# Tethered mine disposal vehicle with a practice payload

**Who and why**
- Naval dive teams who now swim up to suspected mines. The vehicle goes in their place.
- We are a young company. Two teams need the first vehicles this season, and what they learn will change details.

**What it does**
- Hovers beside an object, moves in all three directions, turns and pitches.
- Shows a picture from 60° up to 60° down, in the dark.
- Carries a payload ahead. We also supply an inert practice dummy of it.

**Must carry or mate with**
- Tether: 4.5 mm, two data wires, no power. Recovery pull up to 1.3 kN.
- Sonar: 125 × 122 × 71 mm, about 1 kg, 24 V, four M5 holes on 50 × 38 mm.
- Positioning beacon: 55 mm across, 64 mm high, two M5 holes 34 mm apart.
- Payload: 3.6 kg, near neutral in water, on a spigot 50 mm across and 44 mm long. The body is 120 wide, 228 high and 150 mm long. Its release and line belong to its supplier.
- An empty line spool, 100 mm across and 110 mm long.

**Targets**
- 305 m depth, IP68.
- 1.5 knots ahead.
- 8 hours on a charge at 75 W average.
- Ready for the next dive within 5 minutes, on a wet deck, without tools.
- At most 35 kg, lifted by two people.
- Fits a boat locker of 700 × 550 × 750 mm with everything fitted.
- Stands on deck with the payload on.
- Floats up if power fails, in sea and fresh water.
- −10 to 60 °C.

**Volume and cost**
- 40 a year.
- A premium product: reliability comes before price, but little money may be tied up before the first units are in use.

The designer's answer:

## What the brief turns into

- **Depth:** 1,025 × 9.81 × 305 = 3.1 MPa. I proof the housings at 4.6 MPa, half as much again.
- **Energy:** 8 h × 75 W = 600 Wh, all on board, since the tether carries only data.
- **Lifting:** half the weight per handle, plus half again for the jolt: 28.8 × 9.81 / 2 × 1.5 ≈ 210 N.
- **Drag:** the outline, 0.47 × 0.67 m, taken as a solid block with coefficient 1, gives ½ × 1,025 × 0.77² × 0.315 = 96 N at 1.5 knots.

## Four choices that set the layout

| Question | Chosen | Alternative, and why it loses |
|---|---|---|
| Thrust | Eight thrusters on diagonals: 8 × 35 N × 0.61 = 171 N ahead | Four level and four upright: 4 × 35 × 0.71 = 99 N, nothing left for tether drag |
| Batteries | Two tubes of their own under the hull | In the hull's 128 mm bore, two 74 mm packs cannot lie side by side. End to end they add 434 mm to a 270 mm tray: 704 mm, or about 800 mm with the flange and dome, too long for the locker either way up |
| Motors | Flooded, with coated windings and magnets | Sealed cans need eight rotating seals at 3.1 MPa |
| Frame | HDPE plate, lighter than water | Each litre of aluminium needs (2.70 − 1.025) / (1.025 − 0.288) = 2.3 L of foam to carry it |

The hull lies between two cross frames, with batteries below and foam around and beside it. The sonar sits on top. The payload projects ahead, under the camera.

## Eight thrusters, six directions

Each axis points 45° in plan and 30° in elevation. About the centre, the lever is 160 mm in pitch, 218 mm in yaw and only 18 mm in roll. Roll therefore gets 8 × 35 × 0.018 = 5 N m, about equal to the righting moment. That stays open: the vehicle heels in a strong cross current unless the pilot heads into it.

The propeller is 80 mm across in an 82 mm throat, with blade sections that work equally in both directions. A 35 N jet through the 3,960 mm² annulus leaves at 2.9 m/s and holds 51 W. The motor gives 0.3 N m × 377 rad/s = 113 W, enough if half reaches the water. No gearing is needed.

The 5 mm shaft runs in two flanged plastic bushes, cooled by water. Its 11 mm shoulder puts 35 N on 75 mm², or 0.47 MPa, at about 1.5 m/s. That is much for plastic, so the bushes are replaceable and their life must be tested.

Eight motors at 7.5 A ask for 60 A. The thruster rail gives 45 A, and each pack is held to 25 A, so the throttles are scaled together. At three quarters of the power about 0.83 of the thrust remains: 142 N ahead.

## Keeping 3.1 MPa out

- **Hull tube:** 140 mm outside, thinnest at 5 mm over the seal bore. Stress is 3.1 × 140 / (2 × 5) = 43 MPa.
- **Battery tube:** 100 mm outside, 2.5 mm at the seal bore: 62 MPa. 6061-T6 yields at about 240 MPa. This tube would buckle only at 2 × 69,000 / 0.89 × (4 / 96)³ = 11 MPa, the hull tube at 14.
- **Dome:** acrylic, 60 mm radius, 7 mm wall: 3.1 × 60 / (2 × 7) = 13 MPa, of some 100 that acrylic bears. It would buckle at about 0.365 × 3,000 × (7 / 56.5)² = 17 MPa.
- **Seals:** O-rings of 2.5 mm cord in 2 mm grooves, two at each end of the hull tube. The lamps take 1.5 mm cord.

All hull leads leave through the rear cap, so the front needs no ports. A 5 mm tray of soft aluminium leads the electronics' heat into that wetted cap.

The front end of the hull is fixed. Its rear end slides in the rear frame, because plastic rails grow more than the tube.

## Camera, tether and payload

A servo tilts the camera ±70° about the dome's centre. The moving parts weigh some tens of grams close to the axis and need under 0.01 N m against gravity. The servo gives 0.06 N m lasting.

The tether's eye pulls on an 8 mm stainless plate that spans the two top rails. At 1.3 kN the bending moment is 1,300 × 100 / 4 = 32.5 N m. The net section beside the bolt hole is 24 mm high, which gives 127 MPa, under the 205 MPa yield of 316.

The dummy's spigot sits in a collar on an 8 mm aluminium hanger, bolted to the front leg frame. An M6 screw with a 25 mm knob clamps it by hand, since a set screw would take a hex key on deck. The screw is 40 mm long, which holds the knob clear of the spool housing. Skids lengthen the stand's foot from 148 to 315 mm.

## Making 40 a year without tools to write off

The commonest pieces we make come to 320 a year, in a design that will change. Nothing here needs a mould or a die of its own.

| Pieces | Material | Process, and what it asks |
|---|---|---|
| Cross frames, rails, shelves, cage sides, stand plates, dummy slabs | HDPE | Routed plate: flat outlines, round inner corners, end holes drilled in a jig |
| Handles, guards | Acetal | Routed plate, stiffer than HDPE |
| Hull and battery housings, lamp housings | Aluminium 6061-T6 | Turned, hard anodised |
| Tray | Aluminium 1050-H14 | Laser-cut, bent, drilled after bending |
| Sonar bracket | Aluminium 5052-H32 | Laser-cut, bent, anodised |
| Ducts, propellers, thruster bases, racks, shoes, camera parts | PA12 | Sintered: free shapes in both hands |
| Rotor bells | Stainless 430 | Turned, epoxy coated |
| Motor shafts and their collars | Stainless 316 | Turned; shafts also ground |
| Anchor plate, trim weights | Stainless 316 | Laser-cut |
| Dome | Acrylic | Turned, polished |
| Floats, hull jackets | Rigid polyurethane foam | Sawn or milled, sprayed |

Bought: stators and magnet rings, motor controllers, servo, camera, computer, modem, converters, cell packs, LED modules, penetrators, connectors, seals and screws.

## Leads that come off with the cap

The hull's leads for thrusters and lamps end in sockets that snap into a rack on each side. Their plugs, and those of batteries, sonar and beacon, are locked by threaded sleeves: 14 in all. The hull-side leads lie in open slits and notches of the rear frame, so the harness leaves with the cap. Tether socket and main switch have long loops, so the tail cowl can be laid aside.

## Assembly and service

1. Build the stand and put the keel rails on it.
2. Add the front frame with its flange, the jacketed tube, top rails and side shelves. Close with the rear frame.
3. Clamp the dome. Slide in the electronics on the rear cap.
4. Fit floats, handles, nose float, cowl, thrusters, guards and lamps. Plug in the leads.
5. Add sonar, beacon and dummy, then the batteries and their latch.

Once their plugs are unscrewed by hand, a quarter turn of one latch frees both batteries, which slide out aft. Each thruster is a unit of its own, held to the frame by a fork with two screws.

## Check against the brief

The model that follows doesn't yet have the changes named here. It can't be released until they are made, the buyer has answered on the view, the other open points are settled, and the tests below and that of the bushes' life are passed.

| Target | Verdict |
|---|---|
| 305 m, IP68 | To be tested. Tubes and dome hold by calculation; the flat caps with their ports await the proof at 4.6 MPa, and the foam's lift at 305 m is to be tested too. The sonar and beacon carry a 300 m figure, so their makers must confirm 305 m |
| 1.5 knots | To be tested; 142 N of thrust at standstill against 96 N of drag, without the tether's |
| Hover, move, turn, pitch | Met in still water: 8 × 35 × 0.16 × 0.83 = 37 N m in pitch against about 5 of righting. But roll is weak: held level, the vehicle has only about a third of its sideways thrust, by estimate. What cross current it can hover in must be worked out, and the thrusters' angles changed if that is too little |
| View 60° up and down, in the dark | Tilt met, 70°. Near the ends, sonar and payload cover part of the picture. The buyer must say whether that will do; if not, the camera must move forward, but its dome not past the payload's front, since the payload has to ride ahead. What the payload still hides from there must be checked, and the balance worked out again. The lamps aim only 15° up or down, so the light there is to be tested |
| 8 h at 75 W | Missed when the packs are cold or aged. New and warm, they hold 630 Wh against 600, a margin of only 5%. The packs must grow to 600 / 0.8 = 750 Wh, for a fifth lost with age, and further by what a test at −10 °C shows; whether they then still fit their tubes must be checked |
| 5-minute turnaround | Batteries and dummy change without tools; time to be tested. Taking off trim weights for fresh water needs a key: their screws must get hand knobs, and wing nuts in place of the lock nuts |
| 35 kg | To be weighed; 28.8 kg estimated. Leads and board parts may add nearly 2 kg, larger packs and floats some 1.5 kg: 32.3 kg, or about 240 N per handle, for which the handles are still to be worked out. That leaves 2.7 kg for what the cold test adds to packs and floats |
| Locker | Met as drawn, about 620 × 470 × 670 mm. The added foam and the tether's plug must keep within the 80 mm to spare each way |
| Stands with payload | Met on a level deck: 23 mm clear under the dummy, whose middle lies behind the skids' front ends. The tilt at which the vehicle tips must be worked out |
| Floats up | Missed as drawn: 0.4 kg is estimated in the sea, but the larger packs alone take 0.5 kg, and heavier leads or board parts could take 2 kg more. Fresh water needs two of the four trim weights off and leaves very little; to be trimmed in a tank. The floats must grow: 2 kg of leads and board parts and 0.5 kg of larger packs take 2.5 / (1.000 − 0.288) = 3.5 L of foam, and more if the cold test enlarges the packs again; its place and drag have to be worked out |
| 1.3 kN pull | Plate and eye hold a pull straight astern, 133 kg on an eye rated 230 kg; a slanting pull must be worked out. The screws' hold in the plastic rails is to be tested |
| −10 to 60 °C | To be tested, packs and plastics above all |
| Sonar, beacon, payload, spool | Met as drawn: M5 holes on 50 × 38 and 34 mm, spool 100 × 110 mm. The collar's bore is 50 mm like the spigot, so the play must be agreed with the payload's maker |
| Cost | Not costed; prices and delivery times for the first vehicles must be asked for |

One more weak spot is the rotor bells. They resist the sea only while their coat is whole. Its life in salt water must be tested before release; if it is short, the bells need a more resistant magnetic steel.

design.py (build123d, millimetres) builds the pieces and their assembly, and ends with product, the parts list, where each made piece names the folder of its shop programs. Part 1 of 5:

FILE: design.py
"""Tethered underwater vehicle with eight thrusters, sonar, stand and an inert payload dummy."""

import functools
import math

from build123d import *


# ---- Layout. x to port, y aft, z up; heights count from the hull's axis, lengths from amidships.
HULL_Z = 466  # hull's axis above the floor
MID_Z = -56  # thrusters, guards and lamps are symmetric about this height; w counts from it
FRAME_Y = 150  # outer faces of the cross frames
PLATE = 12  # frame plate, handles and shelves
THIN_PLATE = 10  # stand and beacon bridge
SHEET, BRACKET_T = 5, 4  # tray, sonar bracket; also their inner bend radii
SPAN = FRAME_Y - PLATE  # half the length between the frames
EDGE_R = 2  # on the edges of routed plates
LEAD_IN = 0.5
PIN_PRESS, GLUE_PLAY = 0.05, 0.25  # on the diameter: a pin pressed into plastic, a seat that is glued
SLOT_PLAY = 0.4  # of a plate in a sintered slot
PITCH = {2: 0.4, 3: 0.5, 4: 0.7, 5: 0.8, 6: 1, 8: 1.25, 10: 1.5, 12: 1.75, 16: 2}
CLEAR = {2: 2.4, 3: 3.4, 4: 4.5, 5: 5.5, 6: 6.6, 8: 9, 10: 11, 12: 13.5}
PILOT = {2.2: 1.7, 2.9: 2.3, 4.2: 3.3}  # for thread-forming screws
BARREL_D, BARREL_HOLE = 10, 10.2  # cross dowels give the plastic plates metal threads
INSERT_D, INSERT_L = 5, 8  # heat-set inserts M4
CORD, GROOVE_W, GROOVE_DEPTH = 2.5, 3.4, 2  # O-rings, squeezed by a fifth
SEAL_PLAY = 0.1  # off the diameter of a spigot

# ---- Hull
DOME_R, DOME_WALL, DOME_FLANGE_D, DOME_FLANGE_T = 60, 7, 131, 6
RING_D, RING_T, RING_PCD, RING_SCREWS = 152, 14, 139, 6
FLANGE_L = 36  # from the frame to the dome's seat
DOME_Y = FRAME_Y + FLANGE_L + DOME_FLANGE_T  # the dome's centre, ahead of amidships
TUBE_D, TUBE_BORE, SEAL_D, SPIGOT_L = 140, 128, 130, 24
TUBE_BED = TUBE_D / 2 + 0.2  # radius of its seat in the jacket
LAND_D, LAND_L, LAND_PCD, LAND_SCREWS = 148, 14, 140, 6  # the tube's thick ends, to which flange and cap are screwed
LAND_PLAY = 0.8  # in the frames, which shrink by 0.7 in frost
JACKET_L = 2 * (FRAME_Y - LAND_L) - 0.4
SPIGOT_GROOVES = (6, 14)  # from the shoulder
COLLAR_D, COLLAR_T, COLLAR_PCD = 172, 8, 162
FLANGE_BORE, FLANGE_LIP_D, FLANGE_HEAD_T = 118, 106, 12
FACE_RING_ID = 115  # O-ring under the dome
CAP_T, CAP_BORE = 16, 114
PHASE_PORTS = {"front upper": (10, -27), "front lower": (42, -24), "rear upper": (10, -47), "rear lower": (28, -39)}  # x, z; mirrored to starboard
LAMP_PORT, SONAR_PORT, SWITCH_PORT, POWER_PORT = (20, 21), (26, 41), (10.5, -6), (43, 21)  # mirrored for the other lamp, beacon, tether and other battery
DEPTH_PORT, VENT_PORT = (0, 12), (0, 48)
PORT_D, PORT_HEAD_D, PORT_HEAD_H = 10, 16, 16  # M10 x 1.5 penetrators
POWER_PORT_D, POWER_HEAD_D, POWER_HEAD_H = 16, 22, 20  # M16 penetrators for the batteries' cables
ANODE_AT, ANODE_D, ANODE_T = (37, -3), 22, 8
COWL_R, COWL_L, COWL_CORNER, COWL_WALL, COWL_END = 94, 98, 40, 4, 7
COWL_WINDOWS = ((-6, 68, 72), (186, 68, 72), (90, 88, 72), (-90, 138, 88))  # angle, width, length
SOCKET_D, SOCKET_BARREL, TETHER_Z = 16, 24, 20
SWITCH_BARREL, SWITCH_Z, KNOB_D, KNOB_L = 17, -26, 15.5, 20
ANCHOR_Z, ANCHOR_T, ANCHOR_HALF = 100, 8, 58  # the tether's eye, and the plate that leads its pull into the top rails
ANCHOR_SLEEVE_D, ANCHOR_WASHER_T = 16, 2.5
NOTCH_X, NOTCH_W, NOTCH_Z = 32, 8, 107  # the leads of sonar and beacon are laid into these from above

# ---- Tray and what it carries
TRAY_W, TRAY_TOP, TRAY_FRONT = 107, -9, -120
TRAY_GAP, TRAY_GAP_Y = 36, 126  # wires pass here, between the two flanges that carry the heat to the cap
TAB_TOP, TAB_HOLES = 12, ((25, 5), (46, 5))
STANDOFF_D, STANDOFF_L = 4.2, 12
BOARD_T, BOARD_R, BOARD_HOLE = 1.6, 3, 3.2
POWER_SIZE, POWER_HOLES, POWER_Y = (100, 100), (90, 90), 74
COMPUTER_SIZE, COMPUTER_HOLES, COMPUTER_AT = (85, 56), (58, 49), (-10, -8)  # Raspberry Pi format
COMPUTER_HOLE, COMPUTER_INSET, COMPUTER_SOCKETS = 2.75, 3.5, 45  # its holes begin this far from one end; x of the sockets' mouths at the other
NETWORK_SOCKET, CAMERA_SOCKET = (17.75, 8), (-19, 5.5)  # y, z on the computer
NETWORK_NOSE, CAMERA_NOSE = (11.7, 8, 12), (12, 4.5, 9)  # RJ45 and USB-A: width, height, depth in the socket
PLUG_GRIP = 0.08  # by this the nose of a hard plug spreads the springs of its socket
NETWORK_GRIP, CAMERA_GRIP = (15, 19, 10), (16, 14, 12)  # of the angled plugs: width, reach, rise above the socket's middle
CONTROL_SIZE, CONTROL_HOLES, CONTROL_Y = (92, 62), (84, 54), -71
MODEM_SIZE, MODEM_HOLES, MODEM_Y = (64, 46), (56, 30), -8
ESC_SIZE, ESC_X, ESC_Y = (17, 34, 7), (-33, -11, 11, 33), (64, 104)
RESISTOR_SIZE, RESISTOR_HOLES, RESISTOR_FOOT, RESISTOR_Y = (27, 14, 14), (18.3, 19.8), 2.4, 31
MODULE_SIZE, MODULE_X, MODULE_Y = (24, 46, 14), 27, -72
BRACKET_SCREW = (20, -112)
ESC_FEEDS = ((33, 54, 37), (11, 60, 49), (33, 93, 85), (11, 101, 97))  # x and y where a controller's supply leaves it, y of its outlet on the board
XT30_PITCH, XT60_PITCH = 5, 7.2
POWER_PLUGS = {"thruster": 36, "battery": (12, 114), "lamp": (29, 107), "converter": (36, 61), "switch": (36, 73), "beacon": (-36, 73), "link": (-6, 29), "brake": (33, 29)}
CONTROL_PLUGS = {"throttle": (39, -62), "supply": (39, -84), "servo": (22, -97), "depth": (24, -45), "link": (4, -45), "computer": (-18, -45)}

# ---- Camera tilt, about the dome's centre
TILT = 70
CRADLE_HALF, CRADLE_WALL, CRADLE_BACK, CRADLE_GAP = 19.7, 3.2, 13, 0.6
CAMERA_SIDE, CAMERA_HOLES, CAMERA_Y = 32, 28, 8
SERVO_ARM_T, PIVOT_ARM_T, ARM_H, BULKHEAD_Y = 7.5, 6, 24, 56
SERVO_L, SERVO_W, SERVO_UP, SERVO_DOWN, SERVO_AXIS = 22.8, 12.2, 6.8, 15.9, 6.1
SERVO_EARS, SERVO_EAR_T, SERVO_HOLES = 32.3, 2.5, (-19.2, 8.6)
SERVO_BOSS_D, SERVO_BOSS_H, SPLINE_D, SPLINE_H = 11.6, 4, 4.8, 3  # 21-tooth servo spline
HORN_L, HORN_W, HORN_T, HORN_GAP = 10, 7, 1.5, 0.5  # the servo's arm, and its gap to the case
SERVO_X = 30.8  # underside of the ears
PIVOT_D, PIVOT_L = 3, 10
STOP_R, STOP_D, STOP_ANGLE = 22, 4, 82.5

# ---- Batteries
BATTERY_X, BATTERY_Z, BATTERY_D, BATTERY_BORE = 63, -130, 100, 92
BATTERY_L, BATTERY_NOSE_L, BATTERY_NOSE_HOLLOW = 296, 44, 37
BATTERY_SEAL_D, BATTERY_SEAL_L, BATTERY_GROOVE = 95, 13, 4
BATTERY_THREAD, BATTERY_PITCH, BATTERY_SPIGOT = 94, 1.5, 26  # M94 x 1.5
BATTERY_HOLLOW, BATTERY_CAP_D, BATTERY_CAP_T, BATTERY_PORT = 84, 108, 10, 18
VALVE_STUB, KEY_GAP = 12, 4  # the relief valve stands this far into the cap, and keys the pack's carrier to it
PACK_PLUG, PACK_PLUG_Y, PACK_NOSE = (8, 16, 12), 14, (6, 14, 7)  # angled XT60
PACK_D, CARRIER_FLOOR, CARRIER_L = 74, 10, 24
PAD_T, PAD_FITTED, PAD_BORE = 5, 3.5, 58  # sponge rings, adhesive on both faces, that hold the pack in its carriers
PACK_L = BATTERY_L - 2 * (BATTERY_SPIGOT + CARRIER_FLOOR + PAD_FITTED)
PACK_AHEAD = 50  # of the tube's middle: the packs reach into the noses, which brings the centre of mass under the centre of buoyancy
CARRIER_WINDOW = (44, 38)  # for the fingers
LATCH_TOP = BATTERY_CAP_T + 6
LATCH_POST, CAP_NOTCH = (22, BATTERY_CAP_T - 0.6), 22.4  # the post that locks the latch's stud lies in a notch of each cap, and keeps the module from turning
POST_SPIGOT_D, POST_SEAT = 12, 4  # the post is pressed into the rear frame, so that the stud takes no side load

# ---- Frames: corners are (x, z, radius)
FRAME_HALF = [(66, 116, 10), (72, 74, 14), (104, 68, 20), (133, 67, 8), (128, 34, 8), (132, 28), (150, 0), (171, -40, 50), (171, -72, 50), (150, -112), (132, -140),
              (121, -150, 10), (106, -177, 40), (74, -192, 10), (68, -231, 10), (37, -231, 6), (34, -186, 12), (12, -168, 20), (8, -144, 6)]
FRAME_WINDOW = [(98, -32, 8), (146, -32, 10), (152, -58, 30), (145, -82, 30), (125, -104, 5), (106, -79, 40), (78, -67, 5)]
FRAME_TOP_SLOT, FRAME_VEE = [(-26, 92, 6), (26, 92, 6), (26, 106, 6), (-26, 106, 6)], [(-17, -86, 5), (17, -86, 5), (0, -122, 5)]
FRAME_SLIT = [(153.2, -6, 2.5), (132, -6, 2.5), (132, 3, 4), (108, 3, 4.5), (108, -13, 4.5), (156.8, -13, 2.5)]  # the side leads slip out of the rear frame here
REAR_SHOULDER = [(76, 116, 10), (110, 68, 20)]  # the rear frame is filled out here for the tether's pull
FRAME_HOLE, CLIP_SCREW, LEAD_CLIP_X, LEAD_CLIP_D = (158, -31, 7), (161, -56), 172, 7.9  # x, z, diameter; clips hold the leads of lamps and lower motors to the frames
FORK_SCREWS = ((140, 59), (124, 72))  # x, w
RAIL_X, RAIL_W, RAIL_SCREWS = 50, (140, 175), (148, 166)
RAIL_TOP, RAIL_MIDDLE = MID_Z + RAIL_W[1], sum(RAIL_SCREWS) / 2
RAIL_TENON, RAIL_PLAY, RAIL_BARREL, RAIL_HOLE_END = 4, 0.3, 115, 106  # depth and play of a rail's end in its pocket; y of its cross dowels and of the holes' ends
TAPPING_SEAT = (8.5, 3.6)  # counterbore for a thread-forming screw of 4.2
TOP_RAIL_SLOTS = ((-58, 30), (-24, 22), (5, 16), (46, 22), (93, 30))  # middle, length
KEEL_RAIL_SLOTS = ((-52, 30), (-14, 30), (24, 30), (88, 36))
HANDLE_ROOT, HANDLE_TILT, HANDLE_SCREWS = (99, 44), 31, (8, 28)
HANDLE_FIT, HANDLE_SEAT, HANDLE_BARREL, HANDLE_HOLE_END = 6.2, (13, 5), 117, 104  # close holes for M6, counterbore of the inner one, y of the cross dowels and of the holes' ends
HANDLE_HALF = [(SPAN, 0), (SPAN, 36), (83, 36, 14), (62, 116, 26)]
HANDLE_WINDOW = [(58, 33, 6), (48, 100, 14)]
SHELF_TOP, SHELF_SCREWS = -16, (122, 148)
SHELF_HALF = [(116, SPAN), (156, SPAN), (156, 106, 8), (168, 94, 6), (168, 72, 6), (153, 66, 8)]  # cut back under the plugs' sleeves
RACK_BORES = {"lamp": -60, "front upper": -30, "front lower": 0, "rear upper": 30, "rear lower": 60}  # y; the sockets point outboard, a finger's width apart
RACK_LEADS = {"lamp": (-1, 0, -6), "front upper": (-1, 25, -14.5), "front lower": (-1, 35, -21.5), "rear upper": (1, 25, -14.5), "rear lower": (1, 0, -6)}  # fore or aft, dip of the angled plug, z of the lead's slot
RACK_MOUTH, RACK_Z, RACK_L, RACK_PLAY = 162, -6, 12, 0.2
RACK_WALL, RACK_THROAT, RACK_FOOT = 1.8, 11.2, 2.5  # of the clips that the sockets snap into
BEARER_Y, BEARER_T, BEARER_PAD, BEARER_FOOT, BEARER_SCREWS = 81, 12, 56, (130, 169), (136, 160)  # two bearers of the rack carry the upper float
LEAD_SEAT, LEAD_THROAT = 4.8, 3.8  # the leads are pressed into slots of the bearers
CONNECTOR_D, CONNECTOR_THREAD, CONNECTOR_NOSE, SOCKET_L = 12, 14, (7, 10), 28  # nose: diameter, depth
ELBOW, BOOT_L = 15, 12  # of the angled plugs: from the socket's mouth to the lead, and from the axis to where it leaves
CONTACT_D, CONTACT_SLEEVE, CONTACT_TIP = 3.5, 5, 14
LOCK_L, LOCK_PITCH, LOCK_COLLAR, LOCK_WALL, LOCK_NECK, LOCK_FLUTES = 8, 1, 4, 2, 1.5, 12  # every outside plug is locked by a sleeve, which screws onto the socket and bears on the plug's collar
LOCK_TAIL, BEACON_LOCK_TAIL = 7, 14  # how far a sleeve reaches over its plug
BATTERY_PLUG, SONAR_PLUG, BEACON_PLUG = (20, 18, 12, 10), (18, 22, 10, 8), (12, 16, 6, 8)  # thread of the sleeve, length of the plug, diameter and length of the nose that it grips

# ---- Floats
NOSE_L, NOSE_SKIRT, NOSE_RIM_R, NOSE_SCREW = 50, 11, 81, (93, 42)
NOSE_BORE, NOSE_RECESS, NOSE_SEAT = RING_D + 1, (COLLAR_D + 1, COLLAR_T + 5), 19  # recess: diameter, depth
NOSE_RADII = (99, 99, 91, 103, 117, 116, 111, 102, 96, 92, 91, 91, 91)  # every 15 deg from the top down; a neck rises between the guards' roots
NOSE_FLARE = ((0, 1), (13, 0.88), (26, 0.56), (NOSE_L - NOSE_SKIRT, 0))  # ahead of the skirt, share of the full section
JACKET_UPPER = [(114, 0), (114, 24), (74, 68), (42, 83)]
JACKET_LOWER = [(108, 0), (108, -14), (82, -48), (50, -70), (20, -79)]
LOWER_FLOAT = [(104, 0), (174, 0), (174, 30), (150, 54), (116, 54), (104, 42)]  # x, depth under the shelf
LOWER_FLOAT_L, LOWER_FLOAT_Y, LOWER_FLOAT_SCREW = 220, 10, (139, 45)  # its middle lies aft of the shelf's
UPPER_FLOAT = [(-34, 0), (34, 0), (34, 11), (27, 25.5), (25.5, 26), (25.8, 27.5), (8, 52), (-20, 52), (-34, 38)]  # across, high; with the seam in its side, and bevelled under the handle
UPPER_FLOAT_L, UPPER_FLOAT_AT, UPPER_FLOAT_TOE, UPPER_FLOAT_RISE = 196, (174, 0, 11), 9, 4
SCOOP_FLOOR, SCOOP_HALF, SCOOP_FLANK, SCOOP_R = 31, 52, 26, 10  # a scoop in its top leaves the hand 40 of room under the handle's grip
FLOAT_SEAT_D, FLOAT_SEAT, FLOAT_SCREW_X = 17, 25, -10  # counterbore, foam left under the washers, and the upper float's screws from its middle
FLOAT_SLEEVE_D, FLOAT_HOLE, FLOAT_WASHER = 8, 8.5, (16, 1.5)  # the screws are tightened on sleeves, and not on the foam

# ---- Thrusters: z points out of the pointed cone, from the duct's thin rim
THRUSTER_AT, THRUSTER_TOE, THRUSTER_DIP = (152, -204, 95), 45, 30
DUCT_L, DUCT_R, THROAT_R = 48, 51, 41
DUCT_SECTION = [(45.2, 0, 0.6), (47, 0, 0.6), (50, -19), (DUCT_R, -20), (DUCT_R, -DUCT_L, 4), (43, -DUCT_L, 3), (THROAT_R, -38, 20), (THROAT_R, -17, 40)]  # steps up to a band round the intake
DUCT_HOLLOW = [(45.6, -10, 0.6), (47, -10, 0.6), (49.4, -24, 20), (47.6, -37.8, 1), (42.7, -37.8, 1), (42.7, -20, 30)]
FLOOD_R, FLOOD_D, FLOOD_ANGLE = 45.5, 3.5, 63  # it floods and drains through four holes in the intake's lip, between the base's arms, two of them at top and bottom
BLEED_Z, BLEED_D = -12, 2.5  # and breathes through four at the thin end
DUCT_RECESS = (49.5, 10, 13)  # round each screw: radius of the floor, width, length
HUB_R, CONE_TIP, CONE_BASE, STRUT_T = 20.5, 29, -8, 1.6
NOSE_TIP, BASE_Z, BASE_TOP = -82, -46, -37
BASE_ARM_T, ARM_TOP, ARM_PAD, ARM_SCREW_Z = 4, -39.5, (41.5, 47, 8), -43.5  # pad: from, to, width
CONE_SCREW_R, CONE_SEAT = 14.5, -52
PROP_R, PROP_PITCH, BLADES, BLADE_Z, BLADE_EDGE = 40, 66, 3, -27, 1
BLADE_STATIONS = ((16, 22, 2.8), (24, 26, 2.4), (32, 28, 2), (41, 28, 1.6))  # radius, chord, thickness
BELL_R, BELL_BORE_R, BELL_TOP, BELL_WALL, BELL_RIM = 17.5, 16.05, -11.5, 5, -35
MAGNET_D, HUB_PLAY = 31.9, 0.25  # both leave room for the bell's coat
PROP_TOP, PROP_SCREW_R = -9, 10
STATOR_R, STATOR_Z, STATOR_TEETH, AIR_GAP, POST_R = 14, (-33.5, -19), 9, 0.4, 5
SHAFT_D, SHAFT_END, SHAFT_PRESS, SHAFT_PLAY = 5, -54, 0.03, 0.04
CLIP_GROOVE, CLIP_D, CLIP_T, SHAFT_TIP = 3.2, 7, 0.6, 2.2  # DIN 6799 clip that keeps the bell on the shaft
BUSH_OD, BUSH_L, BUSH_FLANGE_D, BUSH_T, END_PLAY = 7, 5, 11, 1, 0.2  # flanged bush 5 x 7 x 5
SHOULDER_D, SHOULDER_T = 11, 1  # the shaft's ground shoulder puts the thrust on the upper bush, and keeps the bell's coat off it
POST_TOP = BELL_TOP - BELL_WALL - SHOULDER_T - END_PLAY - BUSH_T
SHAFT_COLLAR_D, SHAFT_COLLAR_L = 11, 6
MOTOR_LEAD, MOTOR_LEAD_D, LEAD_ANGLE = (11, -51.5), 4.5, 45  # radius and level where the cable leaves the stator
LEAD_SLOT, LEAD_OUT_D = 5.4, 4.8  # the base is open to its rim, and the stator's moulded lead-out fills the slot
FORK = [(134, 49, 6), (157, 53, 6), (163, 98, 6), (143, 103, 6), (118, 81, 6), (118, 64, 6)]  # x, w
PRONG_T, FORK_SLIDE = 6, (0.84, 0.54)  # the fork slides on this way

# ---- Guards: u runs outward in the guard's plane, n forward out of it
GUARD_AT, GUARD_SWEEP, GUARD_BAND, GUARD_EDGE_R = (92, -176), 36, 12, 3
GUARD_HALF = [(-18, 142), (130, 179, 62), (130, 76, 62)]
GUARD_WAIST = (75, 0, 35)
ROOT_SCREW, SHOE_SCREW, HOLDER_SCREW = (-13, 143.3), (126, 121), (96, 29)
ROOT_ROWS = ((39, 145, 169, -14, 14), (46, 140, 173, -24, 31), (62, 135, 173, -20, 43), (80, 131, 165, -4, 45), (98, 135, 159, 11, 42))  # x, w from, to, ahead of the frame from, to
ROOT_SLIDE = (4, 1)  # along the guard's leg
RAIL_SEAT, ROOT_SEAT, SHOE_SEAT = 8, 10, 9  # where screw heads bear: the first ahead of the frame, the others ahead of the guard's middle
SHOE_ROWS = (((182, -262, 125), 28, 14), ((185, -257, 126), 40, 24), ((192, -246, 128), 44, 29), ((204, -235, 135), 42, 21), ((214, -217, 143), 33, 15), ((222, -190, 148), 26, 13),
             ((225, -160, 150), 21, 12), ((217, -132, 146), 17, 11), ((198, -116, 135), 15, 11), ((172, -113, 114), 15, 11), ((152, -119, 87), 14, 11), ((142, -126, 64), 12, 9))  # centre, width, thickness
SHOE_TANGENT = (-0.42, 0.3, 0.86)
SHOE_LIFT = 45  # a shoe comes in from the side this far above its seat, under the handle
EYE_D, EYE_T, NUT_AF, NUT_H = 15, 12, 7, 3.2
NUT_SEATS = (-5, 2.8)  # ahead of the fork's back: in the shoe's eye, in the prong

# ---- Lamps: z forward from the pivot
LAMP_AT, LAMP_D, LAMP_FRONT, LAMP_REAR, LAMP_FLAT, LAMP_AIM = (191, -232), 41, 12, -36, 19, 15
LAMP_CAVITY_D, LAMP_FLOOR, LAMP_PCD, WINDOW_T, LAMP_RING_ID = 24, 4, 35, 5, 26.5
LAMP_GROOVE, LAMP_FLAT_END, REFLECTOR_BORE = (2, 1.2), 7, 10  # groove: width, depth
LAMP_GLANDS, LED_SIDE = ((0, 7), (0, -7)), 7
LAMP_WELL_D, LAMP_LEDGE = 22, 8  # the board lies in a well, and the reflector on the ledge above it
LED_TERMINAL, LED_LEAD_HOLE, LED_LEAD_GRIP = (5, 4, 2), 2.2, 1.4  # insulated push-in terminals take the leads through the board
LED_DRIVER = ((7.2, (4, 4, 2)), (-7.2, (3, 3, 1)))  # x and size of its choke and its chip
HOLDER_T, HOLDER_WALL = 6, 5.5
HOLDER_GAP = 1  # round the lamp at both ends of its aim; beyond them the housing meets the holder, and not the window
HOLDER_ROWS = ((175, -246, 45, 12, 10), (191, -241, 41, 24, 8), (206, -234, 27, 36, 8), (215, -231, 0, 42, 7))  # x, y, w, depth, thickness

# ---- Sonar, cage and beacon
SONAR_W, SONAR_H, SONAR_TOP_W, SONAR_FACE_H = 125, 71, 98, 31
SONAR_Y = (-242, -214, -205, -188, -120)  # face, head, band, body, rear
SONAR_FACETS = [(30, 0), (30, -15.5), (19, -17.5), (7, -18.5)]  # of the transmitter: x, and y from the head
SONAR_SCREWS = (25, (-168, -130))
SONAR_BRACKET_Y, SONAR_BRACKET_TOP, SONAR_BRACKET_SCREWS = (-176, -78), 144, (-101, -86)
CAGE_HALF, CAGE_T, BAR_D = 72, 8, 8
BARS, STAY_TOP = ((-236, 194), (-228, 105)), (-101, 166)
CHEEK_SCREWS = ((-166, 132), (-111, 136))
CHEEK_HOLES = ((-201, 194), (-204, 121))
CHEEK = [(-243, 188, 5), (-243, 200, 5), (-170, 204, 60), (-114, 201, 30), (-90, 170, 12), (-103, 127, 8), (-160, 123, 40), (-231, 95, 6), (-239, 107, 5), (-208, 133, 30), (-200, 160, 40), (-205, 187, 14)]
CHEEK_WINDOW = [(-190, 191, 6), (-132, 193, 20), (-114, 170, 15), (-121, 146, 10), (-168, 140, 14), (-196, 122, 4.5), (-187, 160, 40)]
STAY_PATH = [STAY_TOP, (-72, 172, 20), (-44, 148, 40), (18, 124, 30), (54, 124)]
STAY_BAND, STAY_SCREWS = 12, (37, 54)
BRIDGE_Y, BRIDGE_L, BRIDGE_SCREW = 46, 64, 21
BEACON_D, BEACON_H, BEACON_SCREW, BRIDGE_HOLE = 55, 64, 17, 19
BEACON_HEADS = (53, 23)  # height and angle of the first of the four screws of its cap
SONAR_STUB, SONAR_STUB_Z = 12, 24  # its connector

# ---- Stand
LEG_Y = (-88, 50)  # front faces
LEG_HALF = [(24, -178, 6), (32, -231, 5), (66, -231, 10), (131, -296, 30), (171, -HULL_Z, 5), (96, -HULL_Z, 4), (96, -424, 20), (100, -388, 20), (92, -318, 24)]
LEG_POCKETS, LEG_POCKET = ((128, -333), (132, -348)), (10, 12, 1.5)  # in the front face, by the outer edge
TIE_X, TIE_Z, TIE_SCREWS = 114, (-362, -302), (-347, -315)
SKID_X, SKID_SCREWS = 103, (-441, -429)
LEG_BARREL = 12  # cross dowels for the keel screws, under the leg frame's shoulder
SKID = [(0, -HULL_Z), (0, -400), (-14, -400, 8), (-44, -436, 30), (-167, -432, 5), (-167, -HULL_Z, 5)]  # y from the leg
KNEE, TOE = (32, 14, 20, -418), (23, 8, 14, -454)  # brackets of the skids: length of a leg, of the gusset, height, z
KNEE_WALL, KNEE_END = 6, 8  # its screws lie this far from the ends
WEIGHT_SIZE, WEIGHT_PITCH = (50, 76, 8), 26  # four leave the vehicle just buoyant in the sea, and two in fresh water
WEIGHT_STEP, WEIGHT_SEATS, WEIGHT_Y = 13, 9, -26  # a row of holes lets them be set fore or aft; at this y from the tie's middle the vehicle floats level

# ---- Payload dummy and its mount: z forward, y up from the upper axis
DUMMY_Z, DUMMY_REAR, SLAB_T = -262, -162, 50
DUMMY_R, DUMMY_LOW_R, DUMMY_DROP = 47, 60, 121
DUMMY_PIT, DUMMY_SIDE_HOLE = (-63, 24, 30), (-14, 8)  # height, diameter, depth; height, diameter
DUMMY_TOP_PIT = (16, 10, 3)  # behind the front face, diameter, depth
DUMMY_CAP_D, DUMMY_CAP_L, DUMMY_CAP_BEVEL = 88, 20, 9
DUMMY_PLUG, PULL_RING = (-8, 9, 19), (9, -14, 36, 23, 9)
PULL_SCREW_R, PULL_SEAT = 14.7, 16  # the ring's two screws go in from behind the cap
DUMMY_SPIGOT_D, DUMMY_SPIGOT_L, DUMMY_HEAD_SEAT, DUMMY_NUT_SEAT = 50, 44, 15, 12
DOWEL_D, DOWEL_L, DOWEL_AT, CLAMP_PIT = 6, 24, -16, 4  # keep the dummy upright
CLAMP_L, CLAMP_KNOB = 40, (25, 14)  # the clamp screw is turned by hand; its knob, diameter and height, stands clear of the spool housing
HANGER_T = 8
HANGER_HALF = [(24, -178, 6), (28, -226, 10), (58, -246, 10), (58, -316, 8)]
HANGER_SCREWS = ((-16, -212), (0, -212), (16, -212), (-8, -221), (8, -221), (-14, -188), (14, -188))
MOUNT_D, MOUNT_RIM_D, MOUNT_PCD, MOUNT_CLAMP = 70, 88, 44, 22
MOUNT_RIM = (6, 28)  # behind the mouth, from and to
MOUNT_L = LEG_Y[0] - HANGER_T - DUMMY_REAR
SADDLE_HALF, SADDLE_T, SADDLE_SCREW = [(53, 0, 6), (65, -46, 60), (56, -118)], 36, (46, -38)
GUIDE_D, GUIDES, GUIDE_SEAT = 4, ((57, -46, 80), (50, -8, 40)), 10  # x, y, length
CAN_R, CAN_Y, CAN_WALL, CAN_Z = 58, -121, 3, (-86, 58)
CAN_SCREWS, CAN_SEAT = ((7.5, -6), (-7.5, -6)), 57.5  # on the port side: angle, z; radius of their seats
THUMB_AT, THUMB_BOSS, THUMB_KNOB, THUMB_L, THUMB_OPEN = (28, -76), (12, 68), (10, 7), 20, 4  # a thumb screw holds the spool for carrying: angle, z; diameter and radius of its boss; its knob, length, and how far it is undone
SPINDLE_D, SPOOL_D, SPOOL_CORE_D, SPOOL_L, SPOOL_PLAY = 16, 100, 44, 110, 1.2


# ---- Drawing helpers
def outline(corners):
    """A face through corners (x, y), (x, y, radius) or (x, y, -chamfer)."""
    return Face(Wire(path(corners, closed=True)))


def path(corners, closed=False):
    """Lines and arcs through the corners."""
    points, ends = [Vector(*c[:2]) for c in corners], []
    for k, (corner, here) in enumerate(zip(corners, points)):
        if len(corner) < 3:
            ends.append((here, None, here))
            continue
        back, on = (points[k - 1] - here).normalized(), (points[(k + 1) % len(points)] - here).normalized()
        half, size = math.radians(back.get_angle(on)) / 2, corner[2]
        run = size / math.tan(half) if size > 0 else -size
        crown = here + (back + on).normalized() * (size / math.sin(half) - size) if size > 0 else None
        ends.append((here + back * run, crown, here + on * run))
    edges = []
    for k, (start, crown, end) in enumerate(ends):
        if crown is not None:
            edges.append(Edge.make_three_point_arc(start, crown, end))
        elif start != end:
            edges.append(Edge.make_line(start, end))
        if closed or k + 1 < len(ends):
            edges.append(Edge.make_line(end, ends[(k + 1) % len(ends)][0]))
    return edges


def flipped(corners, sx=-1, sy=1):
    return [(c[0] * sx, c[1] * sy, *c[2:]) for c in reversed(corners)]


def whole(half, sx=-1, sy=1):
    return [*half, *flipped(half, sx, sy)]


def pairs(points):
    return [(side * p[0], *p[1:]) for p in points for side in (1, -1)]


def band(corners, width):
    """A strip of even width along a line, with round ends."""
    return Face(Wire(path(corners)).offset_2d(width / 2))


def oval(width, height, full=2.6):
    turns = [math.radians(a) for a in range(0, 360, 30)]
    swell = lambda v: math.copysign(abs(round(v, 9)) ** (2 / full), v)
    return Face(Wire([Edge.make_spline([Vector(width / 2 * swell(math.cos(t)), height / 2 * swell(math.sin(t))) for t in turns], periodic=True, parameters=list(range(13)))]))


def polar(radius, angle):
    return radius * math.cos(math.radians(angle)), radius * math.sin(math.radians(angle))


def circle_of(radius, count, first=0):
    return [polar(radius, first + 360 * k / count) for k in range(count)]


def grid(size):
    return pairs([(size[0] / 2, side * size[1] / 2) for side in (1, -1)])


def facing(point, way):
    """A place whose z points that way."""
    return Location(Plane(point, z_dir=way))


def rod(diameter, low, high):
    return Solid.make_cylinder(diameter / 2, high - low, Plane.XY.offset(low))


def block(x, y, z):
    return Solid.make_box(x[1] - x[0], y[1] - y[0], z[1] - z[0], Plane((x[0], y[0], z[0])))


def tapped(size, depth):
    """A blind thread along -z, with its tap drill three pitches deeper."""
    return rod(size, -depth, 0) + rod(round(size - PITCH[size] + 0.001, 1), -depth - 3 * PITCH[size], 0)


def screw_hole(size, head, length, pilot):
    """For a thread-forming screw whose head bears at z = 0: room for the head, clearance, then the pilot hole."""
    return rod(2 * size + 0.4, 0, head) + rod(size + 0.3, -length, 0) + rod(PILOT[size], -length - pilot, 0)


def edge_pilot(depth):
    """Pilot hole along -z for a thread-forming screw of 4.2."""
    return rod(PILOT[4.2], -depth, 0)


def grooves(diameter, levels):
    """Corners of O-ring grooves in a spigot, going up."""
    r = diameter / 2 - SEAL_PLAY / 2
    return [c for z in levels for c in ((r, z - GROOVE_W), (diameter / 2 - GROOVE_DEPTH, z - GROOVE_W), (diameter / 2 - GROOVE_DEPTH, z), (r, z))]


def turned(corners):
    """A body of revolution about z through corners (r, z)."""
    return Solid.revolve(Plane.XZ * outline(corners), 360, Axis.Z)


# ---- Planes that several pieces share, about the vehicle's centre
FRAME_PLANE = Plane.XZ.offset(FRAME_Y)
GUARD_PLANE = Plane((*GUARD_AT, 0), x_dir=(*polar(1, -GUARD_SWEEP), 0), z_dir=(*polar(1, -90 - GUARD_SWEEP), 0))
THRUST_WAY = -Vector(*polar(math.cos(math.radians(THRUSTER_DIP)), 90 - THRUSTER_TOE), math.sin(math.radians(THRUSTER_DIP)))
THRUSTER_PLANE = Plane(THRUSTER_AT, x_dir=Vector(0, 1, 0) - THRUST_WAY * THRUST_WAY.Y, z_dir=THRUST_WAY)
LAMP_PLANE = Plane((*LAMP_AT, 0), x_dir=(1, 0, 0), z_dir=(0, -1, 0))
FLOAT_PLACE = Pos(UPPER_FLOAT_AT) * Rot(0, 0, -UPPER_FLOAT_TOE) * Rot(UPPER_FLOAT_RISE, 0, 0)
SHOE_GRIP, SHOE_CROWN, SHOE_FOOT = (Vector(SHOE_ROWS[k][0]) for k in (2, 5, 10))
SHOE_PLANE = Plane(SHOE_GRIP, x_dir=SHOE_FOOT - SHOE_GRIP, z_dir=(SHOE_FOOT - SHOE_GRIP).cross(SHOE_CROWN - SHOE_GRIP))  # the hoop lies flat in it
GUARD_LINE = [*GUARD_HALF, GUARD_WAIST, *flipped(GUARD_HALF, 1, -1)]
LEAD_PORTS = pairs([*PHASE_PORTS.values(), LAMP_PORT, SONAR_PORT, SWITCH_PORT])
HULL_BOLTS, COLLAR_BOLTS = circle_of(LAND_PCD / 2, LAND_SCREWS, 30), circle_of(COLLAR_PCD / 2, 4, 45)
HANDLE_BOLTS = [tuple(Vector(HANDLE_ROOT) + Vector(polar(s, HANDLE_TILT)))[:2] for s in HANDLE_SCREWS]
SHELF_BOLTS = [(x, SHELF_TOP - PLATE / 2) for x in SHELF_SCREWS]
FORK_BOLTS = [(x, MID_Z + side * w) for x, w in FORK_SCREWS for side in (1, -1)]
RAIL_BOLTS = [(RAIL_X, MID_Z + side * w) for w in RAIL_SCREWS for side in (1, -1)]
RAIL_ENDS = [(RAIL_X, MID_Z + side * RAIL_MIDDLE) for side in (1, -1)]
COMPUTER_BOLTS = [(x + COMPUTER_INSET + (COMPUTER_HOLES[0] - COMPUTER_SIZE[0]) / 2, y) for x, y in grid(COMPUTER_HOLES)]
RESISTOR_BOLTS = [(side * RESISTOR_HOLES[0] / 2, side * RESISTOR_HOLES[1] / 2) for side in (1, -1)]
FLOAT_BOLTS = [(FLOAT_SCREW_X, end * BEARER_Y / math.cos(math.radians(UPPER_FLOAT_TOE)) + FLOAT_SCREW_X * math.tan(math.radians(UPPER_FLOAT_TOE))) for end in (1, -1)]
LOWER_FLOAT_BOLTS = [(LOWER_FLOAT_SCREW[0], end * LOWER_FLOAT_SCREW[1]) for end in (1, -1)]
SCOOP = [(SCOOP_HALF, SCOOP_FLOOR, SCOOP_R), (SCOOP_HALF + SCOOP_FLANK, max(z for _, z in UPPER_FLOAT))]
RACK_BOLTS = [(x, end * BEARER_Y) for x in BEARER_SCREWS for end in (1, -1)]
LEAD_X = RACK_MOUTH + ELBOW
UPPER_STANDOFFS = [(x, y + middle) for holes, middle in ((POWER_HOLES, POWER_Y), (CONTROL_HOLES, CONTROL_Y)) for x, y in grid(holes)]
MODEM_STANDOFFS = [(x, y + MODEM_Y) for x, y in grid(MODEM_HOLES)]
COMPUTER_STANDOFFS = [(x + COMPUTER_AT[0], y + COMPUTER_AT[1]) for x, y in COMPUTER_BOLTS]
RESISTOR_SEATS = [(x, RESISTOR_Y - y) for x, y in RESISTOR_BOLTS]
MOUNT_BOLTS = [(x, y + DUMMY_Z) for x, y in circle_of(MOUNT_PCD / 2, 3, 90)]
SADDLE_BOLTS = pairs([(SADDLE_SCREW[0], SADDLE_SCREW[1] + DUMMY_Z)])
SONAR_BOLTS = pairs([(SONAR_SCREWS[0], y) for y in SONAR_SCREWS[1]])
PULL_BOLTS = [(PULL_RING[0] + side * PULL_SCREW_R, PULL_RING[1]) for side in (1, -1)]
KNEE_X = SKID_X + THIN_PLATE / 2
CAN_SEATS = [Pos(0, CAN_Y) * facing((*polar(CAN_SEAT, angle), z), (*polar(1, angle), 0)) for angle, z in CAN_SCREWS]
THUMB_SEAT = Pos(0, CAN_Y) * facing((*polar(THUMB_BOSS[1], THUMB_AT[0]), THUMB_AT[1]), (*polar(1, THUMB_AT[0]), 0))


def seen_from(home, plane):
    """Where a plane lies for a piece that is built in the plane home."""
    return home.location.inverse() * plane.location


# ---- Hull
def make_dome():
    inner = DOME_R - DOME_WALL
    with BuildPart() as dome:
        with BuildSketch(Plane.XZ):
            with BuildLine():
                Polyline((0, inner), (0, DOME_R))
                RadiusArc((0, DOME_R), (DOME_R, 0), DOME_R)
                Polyline((DOME_R, 0), (DOME_FLANGE_D / 2, 0), (DOME_FLANGE_D / 2, -DOME_FLANGE_T), (inner, -DOME_FLANGE_T), (inner, 0))
                RadiusArc((inner, 0), (0, inner), -inner)
            make_face()
        revolve(axis=Axis.Z)
    return dome.part


def make_dome_ring():
    recess, gap = DOME_FLANGE_D / 2 + 0.2, 0.3  # the gap lets the screws clamp the dome
    with BuildPart() as ring:
        add(turned([(DOME_R + 0.5, RING_T, -2), (RING_D / 2, RING_T, -1), (RING_D / 2, gap, -LEAD_IN), (recess, gap, -LEAD_IN), (recess, DOME_FLANGE_T), (DOME_R + 0.5, DOME_FLANGE_T, -LEAD_IN)]))
        with PolarLocations(RING_PCD / 2, RING_SCREWS):
            Hole(CLEAR[4] / 2)
    return ring.part


def hull_spigot(collar):
    return [((SEAL_D - SEAL_PLAY) / 2, -SPIGOT_L, -1), *grooves(SEAL_D, [-z for z in reversed(SPIGOT_GROOVES)]), ((SEAL_D - SEAL_PLAY) / 2, 0), (collar / 2, 0, -LEAD_IN), (collar / 2, COLLAR_T, -LEAD_IN)]


def make_front_flange():
    lip = FLANGE_L - FLANGE_HEAD_T
    with BuildPart() as flange:
        add(turned([(FLANGE_BORE / 2, -SPIGOT_L, -1), *hull_spigot(COLLAR_D), (TUBE_D / 2 - 4, COLLAR_T), (TUBE_D / 2 - 4, lip - 4), (RING_D / 2, lip - 4), (RING_D / 2, FLANGE_L, -LEAD_IN),
                    (FLANGE_LIP_D / 2, FLANGE_L, -LEAD_IN), (FLANGE_LIP_D / 2, lip + 4), (FLANGE_BORE / 2, lip - 2)]))
        with BuildSketch(Plane.XY.offset(FLANGE_L)):
            Circle(FACE_RING_ID / 2 + GROOVE_W)
            Circle(FACE_RING_ID / 2, mode=Mode.SUBTRACT)
        extrude(amount=-GROOVE_DEPTH, mode=Mode.SUBTRACT)
        with Locations(*[(*p, FLANGE_L) for p in circle_of(RING_PCD / 2, RING_SCREWS)]):
            add(tapped(4, 9), mode=Mode.SUBTRACT)
        with Locations(*COLLAR_BOLTS):  # the frame's screws go in from the front, under the nose float
            Hole(CLEAR[4] / 2)
        with Locations(*HULL_BOLTS):  # the tube's screws drop in through the head, under the dome's ring
            add(rod(CLEAR[4], 0, COLLAR_T) + rod(7.5, COLLAR_T, FLANGE_L), mode=Mode.SUBTRACT)
    return flange.part


def make_hull_tube():
    seat, waist = FRAME_Y - SPIGOT_L - 2, FRAME_Y - LAND_L
    with BuildPart() as tube:
        add(turned(whole([(TUBE_D / 2, waist), (LAND_D / 2, waist), (LAND_D / 2, FRAME_Y, -LEAD_IN), (SEAL_D / 2 + 0.8, FRAME_Y), (SEAL_D / 2, FRAME_Y - 2.2), (SEAL_D / 2, seat), (TUBE_BORE / 2, seat - 1)], 1, -1)))
        with Locations(*[facing((*p, z), (0, 0, z)) for z in (FRAME_Y, -FRAME_Y) for p in HULL_BOLTS]):
            add(tapped(4, 9.5), mode=Mode.SUBTRACT)
    return tube.part


def make_rear_cap():  # no wider than the tube's end, so that the rear frame slides over both as it grows and shrinks
    with BuildPart() as cap:
        add(turned([(CAP_BORE / 2, -SPIGOT_L, -1), *hull_spigot(LAND_D), (TUBE_D / 2 - 4, COLLAR_T), (TUBE_D / 2 - 9, CAP_T), (0, CAP_T), (0, 0), (CAP_BORE / 2, 0, 1)]))
        with Locations(*LEAD_PORTS, DEPTH_PORT, VENT_PORT):
            Hole(PORT_D / 2)
        with Locations(*pairs([POWER_PORT])):
            Hole(POWER_PORT_D / 2)
        with Locations(*HULL_BOLTS):
            Hole(CLEAR[4] / 2)
        with Locations((*ANODE_AT, CAP_T)):
            add(tapped(5, 9), mode=Mode.SUBTRACT)
        with Locations(*[facing((*p, 0), (0, 0, -1)) for p in pairs(TAB_HOLES)]):
            add(tapped(4, 8.5), mode=Mode.SUBTRACT)
    return cap.part


def make_tail_cowl():  # guards the ports, and holds the tether's socket and the main switch
    with BuildPart() as cowl:
        add(turned([(COWL_R, 0), (COWL_R, COWL_L, COWL_CORNER), (0, COWL_L), (0, COWL_L - COWL_WALL), (COWL_R - COWL_WALL, COWL_L - COWL_WALL, COWL_CORNER - COWL_WALL), (COWL_R - COWL_WALL, 0)]))
        for angle, width, length in COWL_WINDOWS:  # open to the rim, so that it comes off over the leads
            with BuildSketch(Plane((0, 0, 0), x_dir=(*polar(1, angle + 90), 0), z_dir=(*polar(1, angle), 0)).offset(40)):
                add(outline(whole([(width / 2, -1), (width / 2 - 6, length, 10)])))
            extrude(amount=COWL_R, mode=Mode.SUBTRACT)
        with Locations((0, TETHER_Z), (0, SWITCH_Z)):
            add(rod(2 * SOCKET_D, COWL_L - COWL_END, COWL_L - 1))
            Hole(SOCKET_D / 2 + 0.25)
        for x, z in pairs([NOSE_SCREW]):
            extrude(band([(0.9 * x, 0.9 * z), (x, z)], 12), 8, dir=(0, 0, 1))
        with Locations(*pairs([NOSE_SCREW])):
            Hole(CLEAR[4] / 2)
    return cowl.part


def make_tray():  # soft aluminium, thick enough to lead 45 W into the wetted cap
    with BuildPart() as tray:
        with BuildSketch(Plane.YZ.offset(-TRAY_W / 2)):
            add(outline([(TRAY_FRONT, TRAY_TOP - SHEET), (FRAME_Y, TRAY_TOP - SHEET, 2 * SHEET), (FRAME_Y, TAB_TOP), (FRAME_Y - SHEET, TAB_TOP), (FRAME_Y - SHEET, TRAY_TOP, SHEET), (TRAY_FRONT, TRAY_TOP)]))
        extrude(amount=TRAY_W, dir=(1, 0, 0))
        with BuildSketch():
            add(outline(whole([(TRAY_GAP / 2, TRAY_GAP_Y, 4), (TRAY_GAP / 2, FRAME_Y + 1)])))
        extrude(amount=SHEET - TRAY_TOP + TAB_TOP, both=True, mode=Mode.SUBTRACT)
        with Locations(*UPPER_STANDOFFS, *COMPUTER_STANDOFFS, *MODEM_STANDOFFS):
            Hole(STANDOFF_D / 2)
        with Locations(*pairs([BRACKET_SCREW]), *RESISTOR_SEATS):
            Hole(3 / 2)
        with Locations(*[facing((x, FRAME_Y, z), (0, 1, 0)) for x, z in pairs(TAB_HOLES)]):
            Hole(CLEAR[4] / 2, SHEET)
    return tray.part


def circuit_board(size, holes):
    with BuildPart() as board:
        with BuildSketch():
            RectangleRounded(*size, BOARD_R)
            with Locations(*grid(holes)):
                Circle(BOARD_HOLE / 2, mode=Mode.SUBTRACT)
        extrude(amount=BOARD_T)
    return board.part


def make_power_board():
    return circuit_board(POWER_SIZE, POWER_HOLES)


def make_control_board():
    return circuit_board(CONTROL_SIZE, CONTROL_HOLES)

def make_camera_bracket():  # about the dome's centre
    servo_face, pivot_face = SERVO_X - SERVO_EAR_T, -CRADLE_HALF - CRADLE_GAP
    with BuildPart() as bracket:
        with BuildSketch(Plane.XZ.offset(-BULKHEAD_Y)):
            Circle(FLANGE_BORE / 2 - 0.3)
        extrude(amount=-6)
        chamfer(bracket.edges().filter_by(GeomType.CIRCLE), 1)
        with BuildSketch(Plane.XZ.offset(-BULKHEAD_Y)):
            Circle(FLANGE_BORE / 2 - 7)
            Rectangle(FLANGE_BORE, ARM_H, mode=Mode.SUBTRACT)
            SlotOverall(26, 12)
        extrude(amount=-6, mode=Mode.SUBTRACT)
        for face, thick, nose in ((servo_face, SERVO_ARM_T, 12), (pivot_face, PIVOT_ARM_T, 8)):
            with BuildSketch(Plane.YZ.offset(face)):
                add(outline(whole([(-nose, 9, 4), (BULKHEAD_Y + 1, ARM_H / 2)], 1, -1)))
            extrude(amount=thick, dir=(-1, 0, 0))
        with BuildSketch(Plane.YZ.offset(pivot_face)):
            add(outline(whole([(-4, STOP_R + 4, 3), (8, STOP_R + 4, 3), (24, 8)], 1, -1)))
        extrude(amount=PIVOT_ARM_T, dir=(-1, 0, 0))
        with Locations(*[facing((pivot_face, *polar(STOP_R, side * STOP_ANGLE)), (1, 0, 0)) for side in (1, -1)]):
            add(rod(STOP_D, 0, CRADLE_WALL))
        add(block((-30, 30), (BULKHEAD_Y + 1, BRACKET_SCREW[1] + DOME_Y + 6), (TRAY_TOP, TRAY_TOP + 3)))
        add(block((servo_face - SERVO_ARM_T, servo_face), (-SERVO_AXIS - 0.25, SERVO_L - SERVO_AXIS + 0.25), (-SERVO_W / 2 - 0.25, SERVO_W / 2 + 0.25)), mode=Mode.SUBTRACT)
        with Locations(*[facing((servo_face, -x, 0), (1, 0, 0)) for x in SERVO_HOLES]):
            Hole(PILOT[2.2] / 2, SERVO_ARM_T)
        with Locations(facing((pivot_face, 0, 0), (1, 0, 0))):
            Hole((PIVOT_D + GLUE_PLAY) / 2, PIVOT_ARM_T)
        with Locations(*pairs([(BRACKET_SCREW[0], BRACKET_SCREW[1] + DOME_Y, TRAY_TOP + 3)])):
            Hole(CLEAR[3] / 2, 3)
    return bracket.part


def make_camera_cradle():
    inner, back, spline_end = CRADLE_HALF - CRADLE_WALL, CRADLE_BACK + 3, SERVO_X - SERVO_UP - SERVO_BOSS_H - SPLINE_H
    with BuildPart() as cradle:
        add(block((-inner, inner), (CRADLE_BACK, back), (-inner - 1, inner + 1)))
        for low in (inner, -CRADLE_HALF):
            with BuildSketch(Plane.YZ.offset(low)):
                add(outline(whole([(-6, 6, 5), (back, 7)], 1, -1)))
            extrude(amount=CRADLE_WALL, dir=(1, 0, 0))
        with BuildSketch(Plane.YZ.offset(-CRADLE_HALF)):  # finger that meets the stops
            add(band([(back - 2, 0), (STOP_R, 0)], STOP_D))
        extrude(amount=CRADLE_WALL, dir=(1, 0, 0))
        with Locations(facing((spline_end, 0, 0), (1, 0, 0))):
            add(rod(10, -2, 0))
            add(rod(SPLINE_D + 0.3, 0, SPLINE_H) + rod(CLEAR[2], -2, 0), mode=Mode.SUBTRACT)
        with BuildSketch(Plane.YZ.offset(spline_end + SPLINE_H - HORN_GAP - HORN_T - 0.2)):  # pocket that the servo's horn drives
            add(band([(0, 0), (HORN_L, 0)], HORN_W + 0.3))
        extrude(amount=CRADLE_WALL, dir=(1, 0, 0), mode=Mode.SUBTRACT)
        with Locations(facing((-inner, 0, 0), (1, 0, 0))):
            Hole(PIVOT_D / 2 + 0.15, CRADLE_WALL)
        with Locations(*[facing((x, CAMERA_Y + BOARD_T, z), (0, -1, 0)) for x, z in grid((CAMERA_HOLES, CAMERA_HOLES))]):
            add(rod(4.8, CAMERA_Y + BOARD_T - CRADLE_BACK - 1, 0))
            Hole(PILOT[2.2] / 2, 8)
        with Locations(facing((0, back, 0), (0, 1, 0))):
            Hole(6, 3)
    return cradle.part


# ---- Batteries: z along the tube; nose and cap run outward from its ends
def make_battery_tube():
    relief = BATTERY_THREAD / 2 + 0.2
    end = [(BATTERY_D / 2, 0, -LEAD_IN), (BATTERY_SEAL_D / 2 + 0.6, 0), (BATTERY_SEAL_D / 2, -1.6), (BATTERY_SEAL_D / 2, -BATTERY_SEAL_L + 0.5), (BATTERY_THREAD / 2, -BATTERY_SEAL_L),
           (BATTERY_THREAD / 2, -BATTERY_SPIGOT), (relief, -BATTERY_SPIGOT), (relief, -BATTERY_SPIGOT - 4), (BATTERY_BORE / 2, -BATTERY_SPIGOT - 4)]
    with BuildPart() as tube:
        add(turned(whole([(r, z + BATTERY_L / 2, *c) for r, z, *c in end], 1, -1)))
    return tube.part


def battery_spigot():
    seal, relief = (BATTERY_SEAL_D - SEAL_PLAY) / 2, BATTERY_THREAD / 2 - 1.2
    return [(BATTERY_HOLLOW / 2, -BATTERY_SPIGOT, -LEAD_IN), (BATTERY_THREAD / 2, -BATTERY_SPIGOT, -1.2), (BATTERY_THREAD / 2, -BATTERY_SEAL_L - 2), (relief, -BATTERY_SEAL_L - 2), (relief, -BATTERY_SEAL_L + 2),
            (seal, -BATTERY_SEAL_L + 2), *grooves(BATTERY_SEAL_D, [-BATTERY_GROOVE]), (seal, 0)]


def make_battery_nose():
    with BuildPart() as nose:
        add(turned([*battery_spigot(), (BATTERY_D / 2, 0), (BATTERY_D / 2, BATTERY_NOSE_L - 11, 42), (6, BATTERY_NOSE_L, 20), (0, BATTERY_NOSE_L), (0, BATTERY_NOSE_HOLLOW), (14, BATTERY_NOSE_HOLLOW), (BATTERY_HOLLOW / 2, BATTERY_NOSE_HOLLOW - 7, 32)]))
    return nose.part


def make_battery_cap():
    with BuildPart() as cap:
        add(turned([*battery_spigot(), (BATTERY_CAP_D / 2, 0, -LEAD_IN), (BATTERY_CAP_D / 2, BATTERY_CAP_T, -1), (0, BATTERY_CAP_T), (0, 0), (BATTERY_HOLLOW / 2, 0, 2)]))
        with Locations((0, BATTERY_PORT)):
            Hole(POWER_PORT_D / 2)
        with Locations((0, -BATTERY_PORT)):
            Hole(PORT_D / 2)
        with Locations(*pairs([(BATTERY_X, 0)])):  # one at each side, so that the module fits either bay
            add(rod(CAP_NOTCH, 0, BATTERY_CAP_T), mode=Mode.SUBTRACT)
    return cap.part


def make_cell_carrier():  # stands on the cap
    outer, inner, floor, rim = BATTERY_BORE / 2 - 0.3, BATTERY_HOLLOW / 2 + 1, CARRIER_FLOOR + PACK_AHEAD, CARRIER_L + PACK_AHEAD
    with BuildPart() as carrier:
        add(turned([(inner, 0), (outer, 0, -1), (outer, floor + 1), (PACK_D / 2 + 3, floor + 3), (PACK_D / 2 + 3, rim), (PACK_D / 2 + 0.2, rim, -1),
                    (PACK_D / 2 + 0.2, floor), (PAD_BORE / 2 - 1, floor), (PAD_BORE / 2 - 1, floor - 3), (inner, floor - 3)]))
        for angle in (0, 90):
            with BuildSketch(Plane.XZ.rotated((0, 0, angle))):
                with Locations((0, floor / 2)):
                    RectangleRounded(*CARRIER_WINDOW, 8)
            extrude(amount=BATTERY_BORE, both=True, mode=Mode.SUBTRACT)
        add(block((-6, 6), (BATTERY_PORT, inner + 1), (0, 5)))
        with Locations((0, BATTERY_PORT)):  # sleeve over the valve's stub: the pack turns with the cap, and its lead stays untwisted
            add(rod(PORT_D + 6, KEY_GAP - BATTERY_SPIGOT, 5))
            Hole(PORT_D / 2 + 0.6)
    return carrier.part


def make_nose_carrier():  # hangs in the nose by its rim
    outer, wall, floor = BATTERY_BORE / 2 - 0.3, PACK_D / 2 + 2.4, CARRIER_FLOOR - PACK_AHEAD
    with BuildPart() as carrier:
        add(turned([(wall, 0), (outer, 0, -1), (outer, 5, -1), (PACK_D / 2 + 0.2, 5, -1), (PACK_D / 2 + 0.2, floor), (PAD_BORE / 2 - 1, floor), (PAD_BORE / 2 - 1, floor - 3), (wall, floor - 3, -2)]))
    return carrier.part


def make_pack_pad():
    with BuildPart() as pad:
        with BuildSketch():
            Circle(PACK_D / 2 - 0.5)
            Circle(PAD_BORE / 2, mode=Mode.SUBTRACT)
        extrude(amount=PAD_T)
    return pad.part


def make_latch_post():
    spigot, foot = (POST_SPIGOT_D + PIN_PRESS) / 2, LEAD_IN - POST_SEAT
    with BuildPart() as post:
        add(turned([(0, foot), (spigot, foot, -LEAD_IN), (spigot, 0), (LATCH_POST[0] / 2, 0), (LATCH_POST[0] / 2, LATCH_POST[1], -1), (0, LATCH_POST[1])]))
        Hole(5 / 2)
    return post.part


def make_battery_latch():  # a quarter turn frees both modules
    with BuildPart() as latch:
        with BuildSketch(Plane.XY.offset(BATTERY_CAP_T)):
            SlotOverall(52, 16)
        extrude(amount=LATCH_TOP - BATTERY_CAP_T)
        fillet(latch.edges().group_by(Axis.Z)[-1], EDGE_R)
        Hole(CLEAR[5] / 2)
    return latch.part


# ---- Frame
def rail_pocket(side, up):
    """Open to the frame's edge; the rail's end sits against its closed end."""
    half, near, far = (PLATE + RAIL_PLAY) / 2, MID_Z + up * RAIL_W[0], MID_Z + up * (RAIL_W[1] + 5)
    return Pos(side * RAIL_X, 0) * outline(whole([(half, near, EDGE_R + 0.2), (half, far, EDGE_R + 0.2)]))


FRONT_POCKETS, REAR_POCKETS = [(side, up) for up in (1, -1) for side in (1, -1)], [(1, -1), (-1, -1)]


def notch(top):
    """Corners of the notch for a lead, going outboard along a top edge."""
    near, far = NOTCH_X - NOTCH_W / 2, NOTCH_X + NOTCH_W / 2
    return [(near, top, 2.5), (near, NOTCH_Z, 3.5), (far, NOTCH_Z, 3.5), (far, top, 2.5)]


def frame_plate(half, slots, pockets):
    """What both cross frames have; the outer face lies on z = 0."""
    with BuildPart() as frame:
        with BuildSketch():
            add(outline(whole(half)))
            for window in (FRAME_WINDOW, flipped(FRAME_WINDOW), *slots):
                add(outline(window), mode=Mode.SUBTRACT)
            Circle((LAND_D + LAND_PLAY) / 2, mode=Mode.SUBTRACT)
            with Locations(*pairs([(BATTERY_X, BATTERY_Z)])):
                Circle(BATTERY_D / 2 + 0.3, mode=Mode.SUBTRACT)
        extrude(amount=-PLATE)
        fillet(frame.edges().filter_by(Plane.XY), EDGE_R)
        for pocket in pockets:
            extrude(Pos(0, 0, -PLATE) * rail_pocket(*pocket), RAIL_TENON, dir=(0, 0, 1), mode=Mode.SUBTRACT)
        with Locations(*pairs([NOSE_SCREW])):
            Hole(INSERT_D / 2)
        with Locations(*pairs(FORK_BOLTS)):
            Hole(CLEAR[4] / 2)
        with Locations(*pairs([*RAIL_BOLTS, CLIP_SCREW]), (0, BATTERY_Z)):
            Hole(CLEAR[5] / 2)
        with Locations(*pairs(RAIL_ENDS + SHELF_BOLTS)):
            CounterBoreHole(CLEAR[4] / 2, TAPPING_SEAT[0] / 2, TAPPING_SEAT[1])
        with Locations(*pairs(HANDLE_BOLTS[:1])):
            CounterBoreHole(HANDLE_FIT / 2, HANDLE_SEAT[0] / 2, HANDLE_SEAT[1])
        with Locations(*pairs(HANDLE_BOLTS[1:])):
            Hole(HANDLE_FIT / 2)
        with Locations(*pairs([FRAME_HOLE[:2]])):
            Hole(FRAME_HOLE[2] / 2)
    return frame.part


def make_cross_frame():
    with BuildPart() as frame:
        add(frame_plate(FRAME_HALF, (FRAME_TOP_SLOT, FRAME_VEE), FRONT_POCKETS))
        with Locations(*COLLAR_BOLTS):
            Hole(INSERT_D / 2)
    return frame.part


def make_rear_frame():
    with BuildPart() as frame:
        add(frame_plate([*notch(FRAME_HALF[0][1]), *REAR_SHOULDER, *FRAME_HALF[3:7], *FRAME_SLIT, *FRAME_HALF[7:]], (FRAME_VEE,), REAR_POCKETS))
        with Locations((0, ANCHOR_Z)):
            Hole(ANCHOR_SLEEVE_D / 2 + 0.05)
        with Locations((0, BATTERY_Z)):
            Hole(POST_SPIGOT_D / 2, POST_SEAT)
    return frame.part


def make_anchor_plate():  # lies between the rear frame and both top rails, under their screws
    with BuildPart() as plate:
        with BuildSketch():
            add(outline(whole([*notch(RAIL_TOP), (ANCHOR_HALF, RAIL_TOP, 3), (ANCHOR_HALF, MID_Z + RAIL_W[0], 3)])))
        extrude(amount=ANCHOR_T)
        with Locations((0, ANCHOR_Z)):
            Hole(CLEAR[10] / 2)
        with Locations(*pairs(RAIL_BOLTS[0::2])):
            Hole(CLEAR[5] / 2)
        with Locations(*pairs(RAIL_ENDS[:1])):
            Hole(CLEAR[4] / 2)
    return plate.part
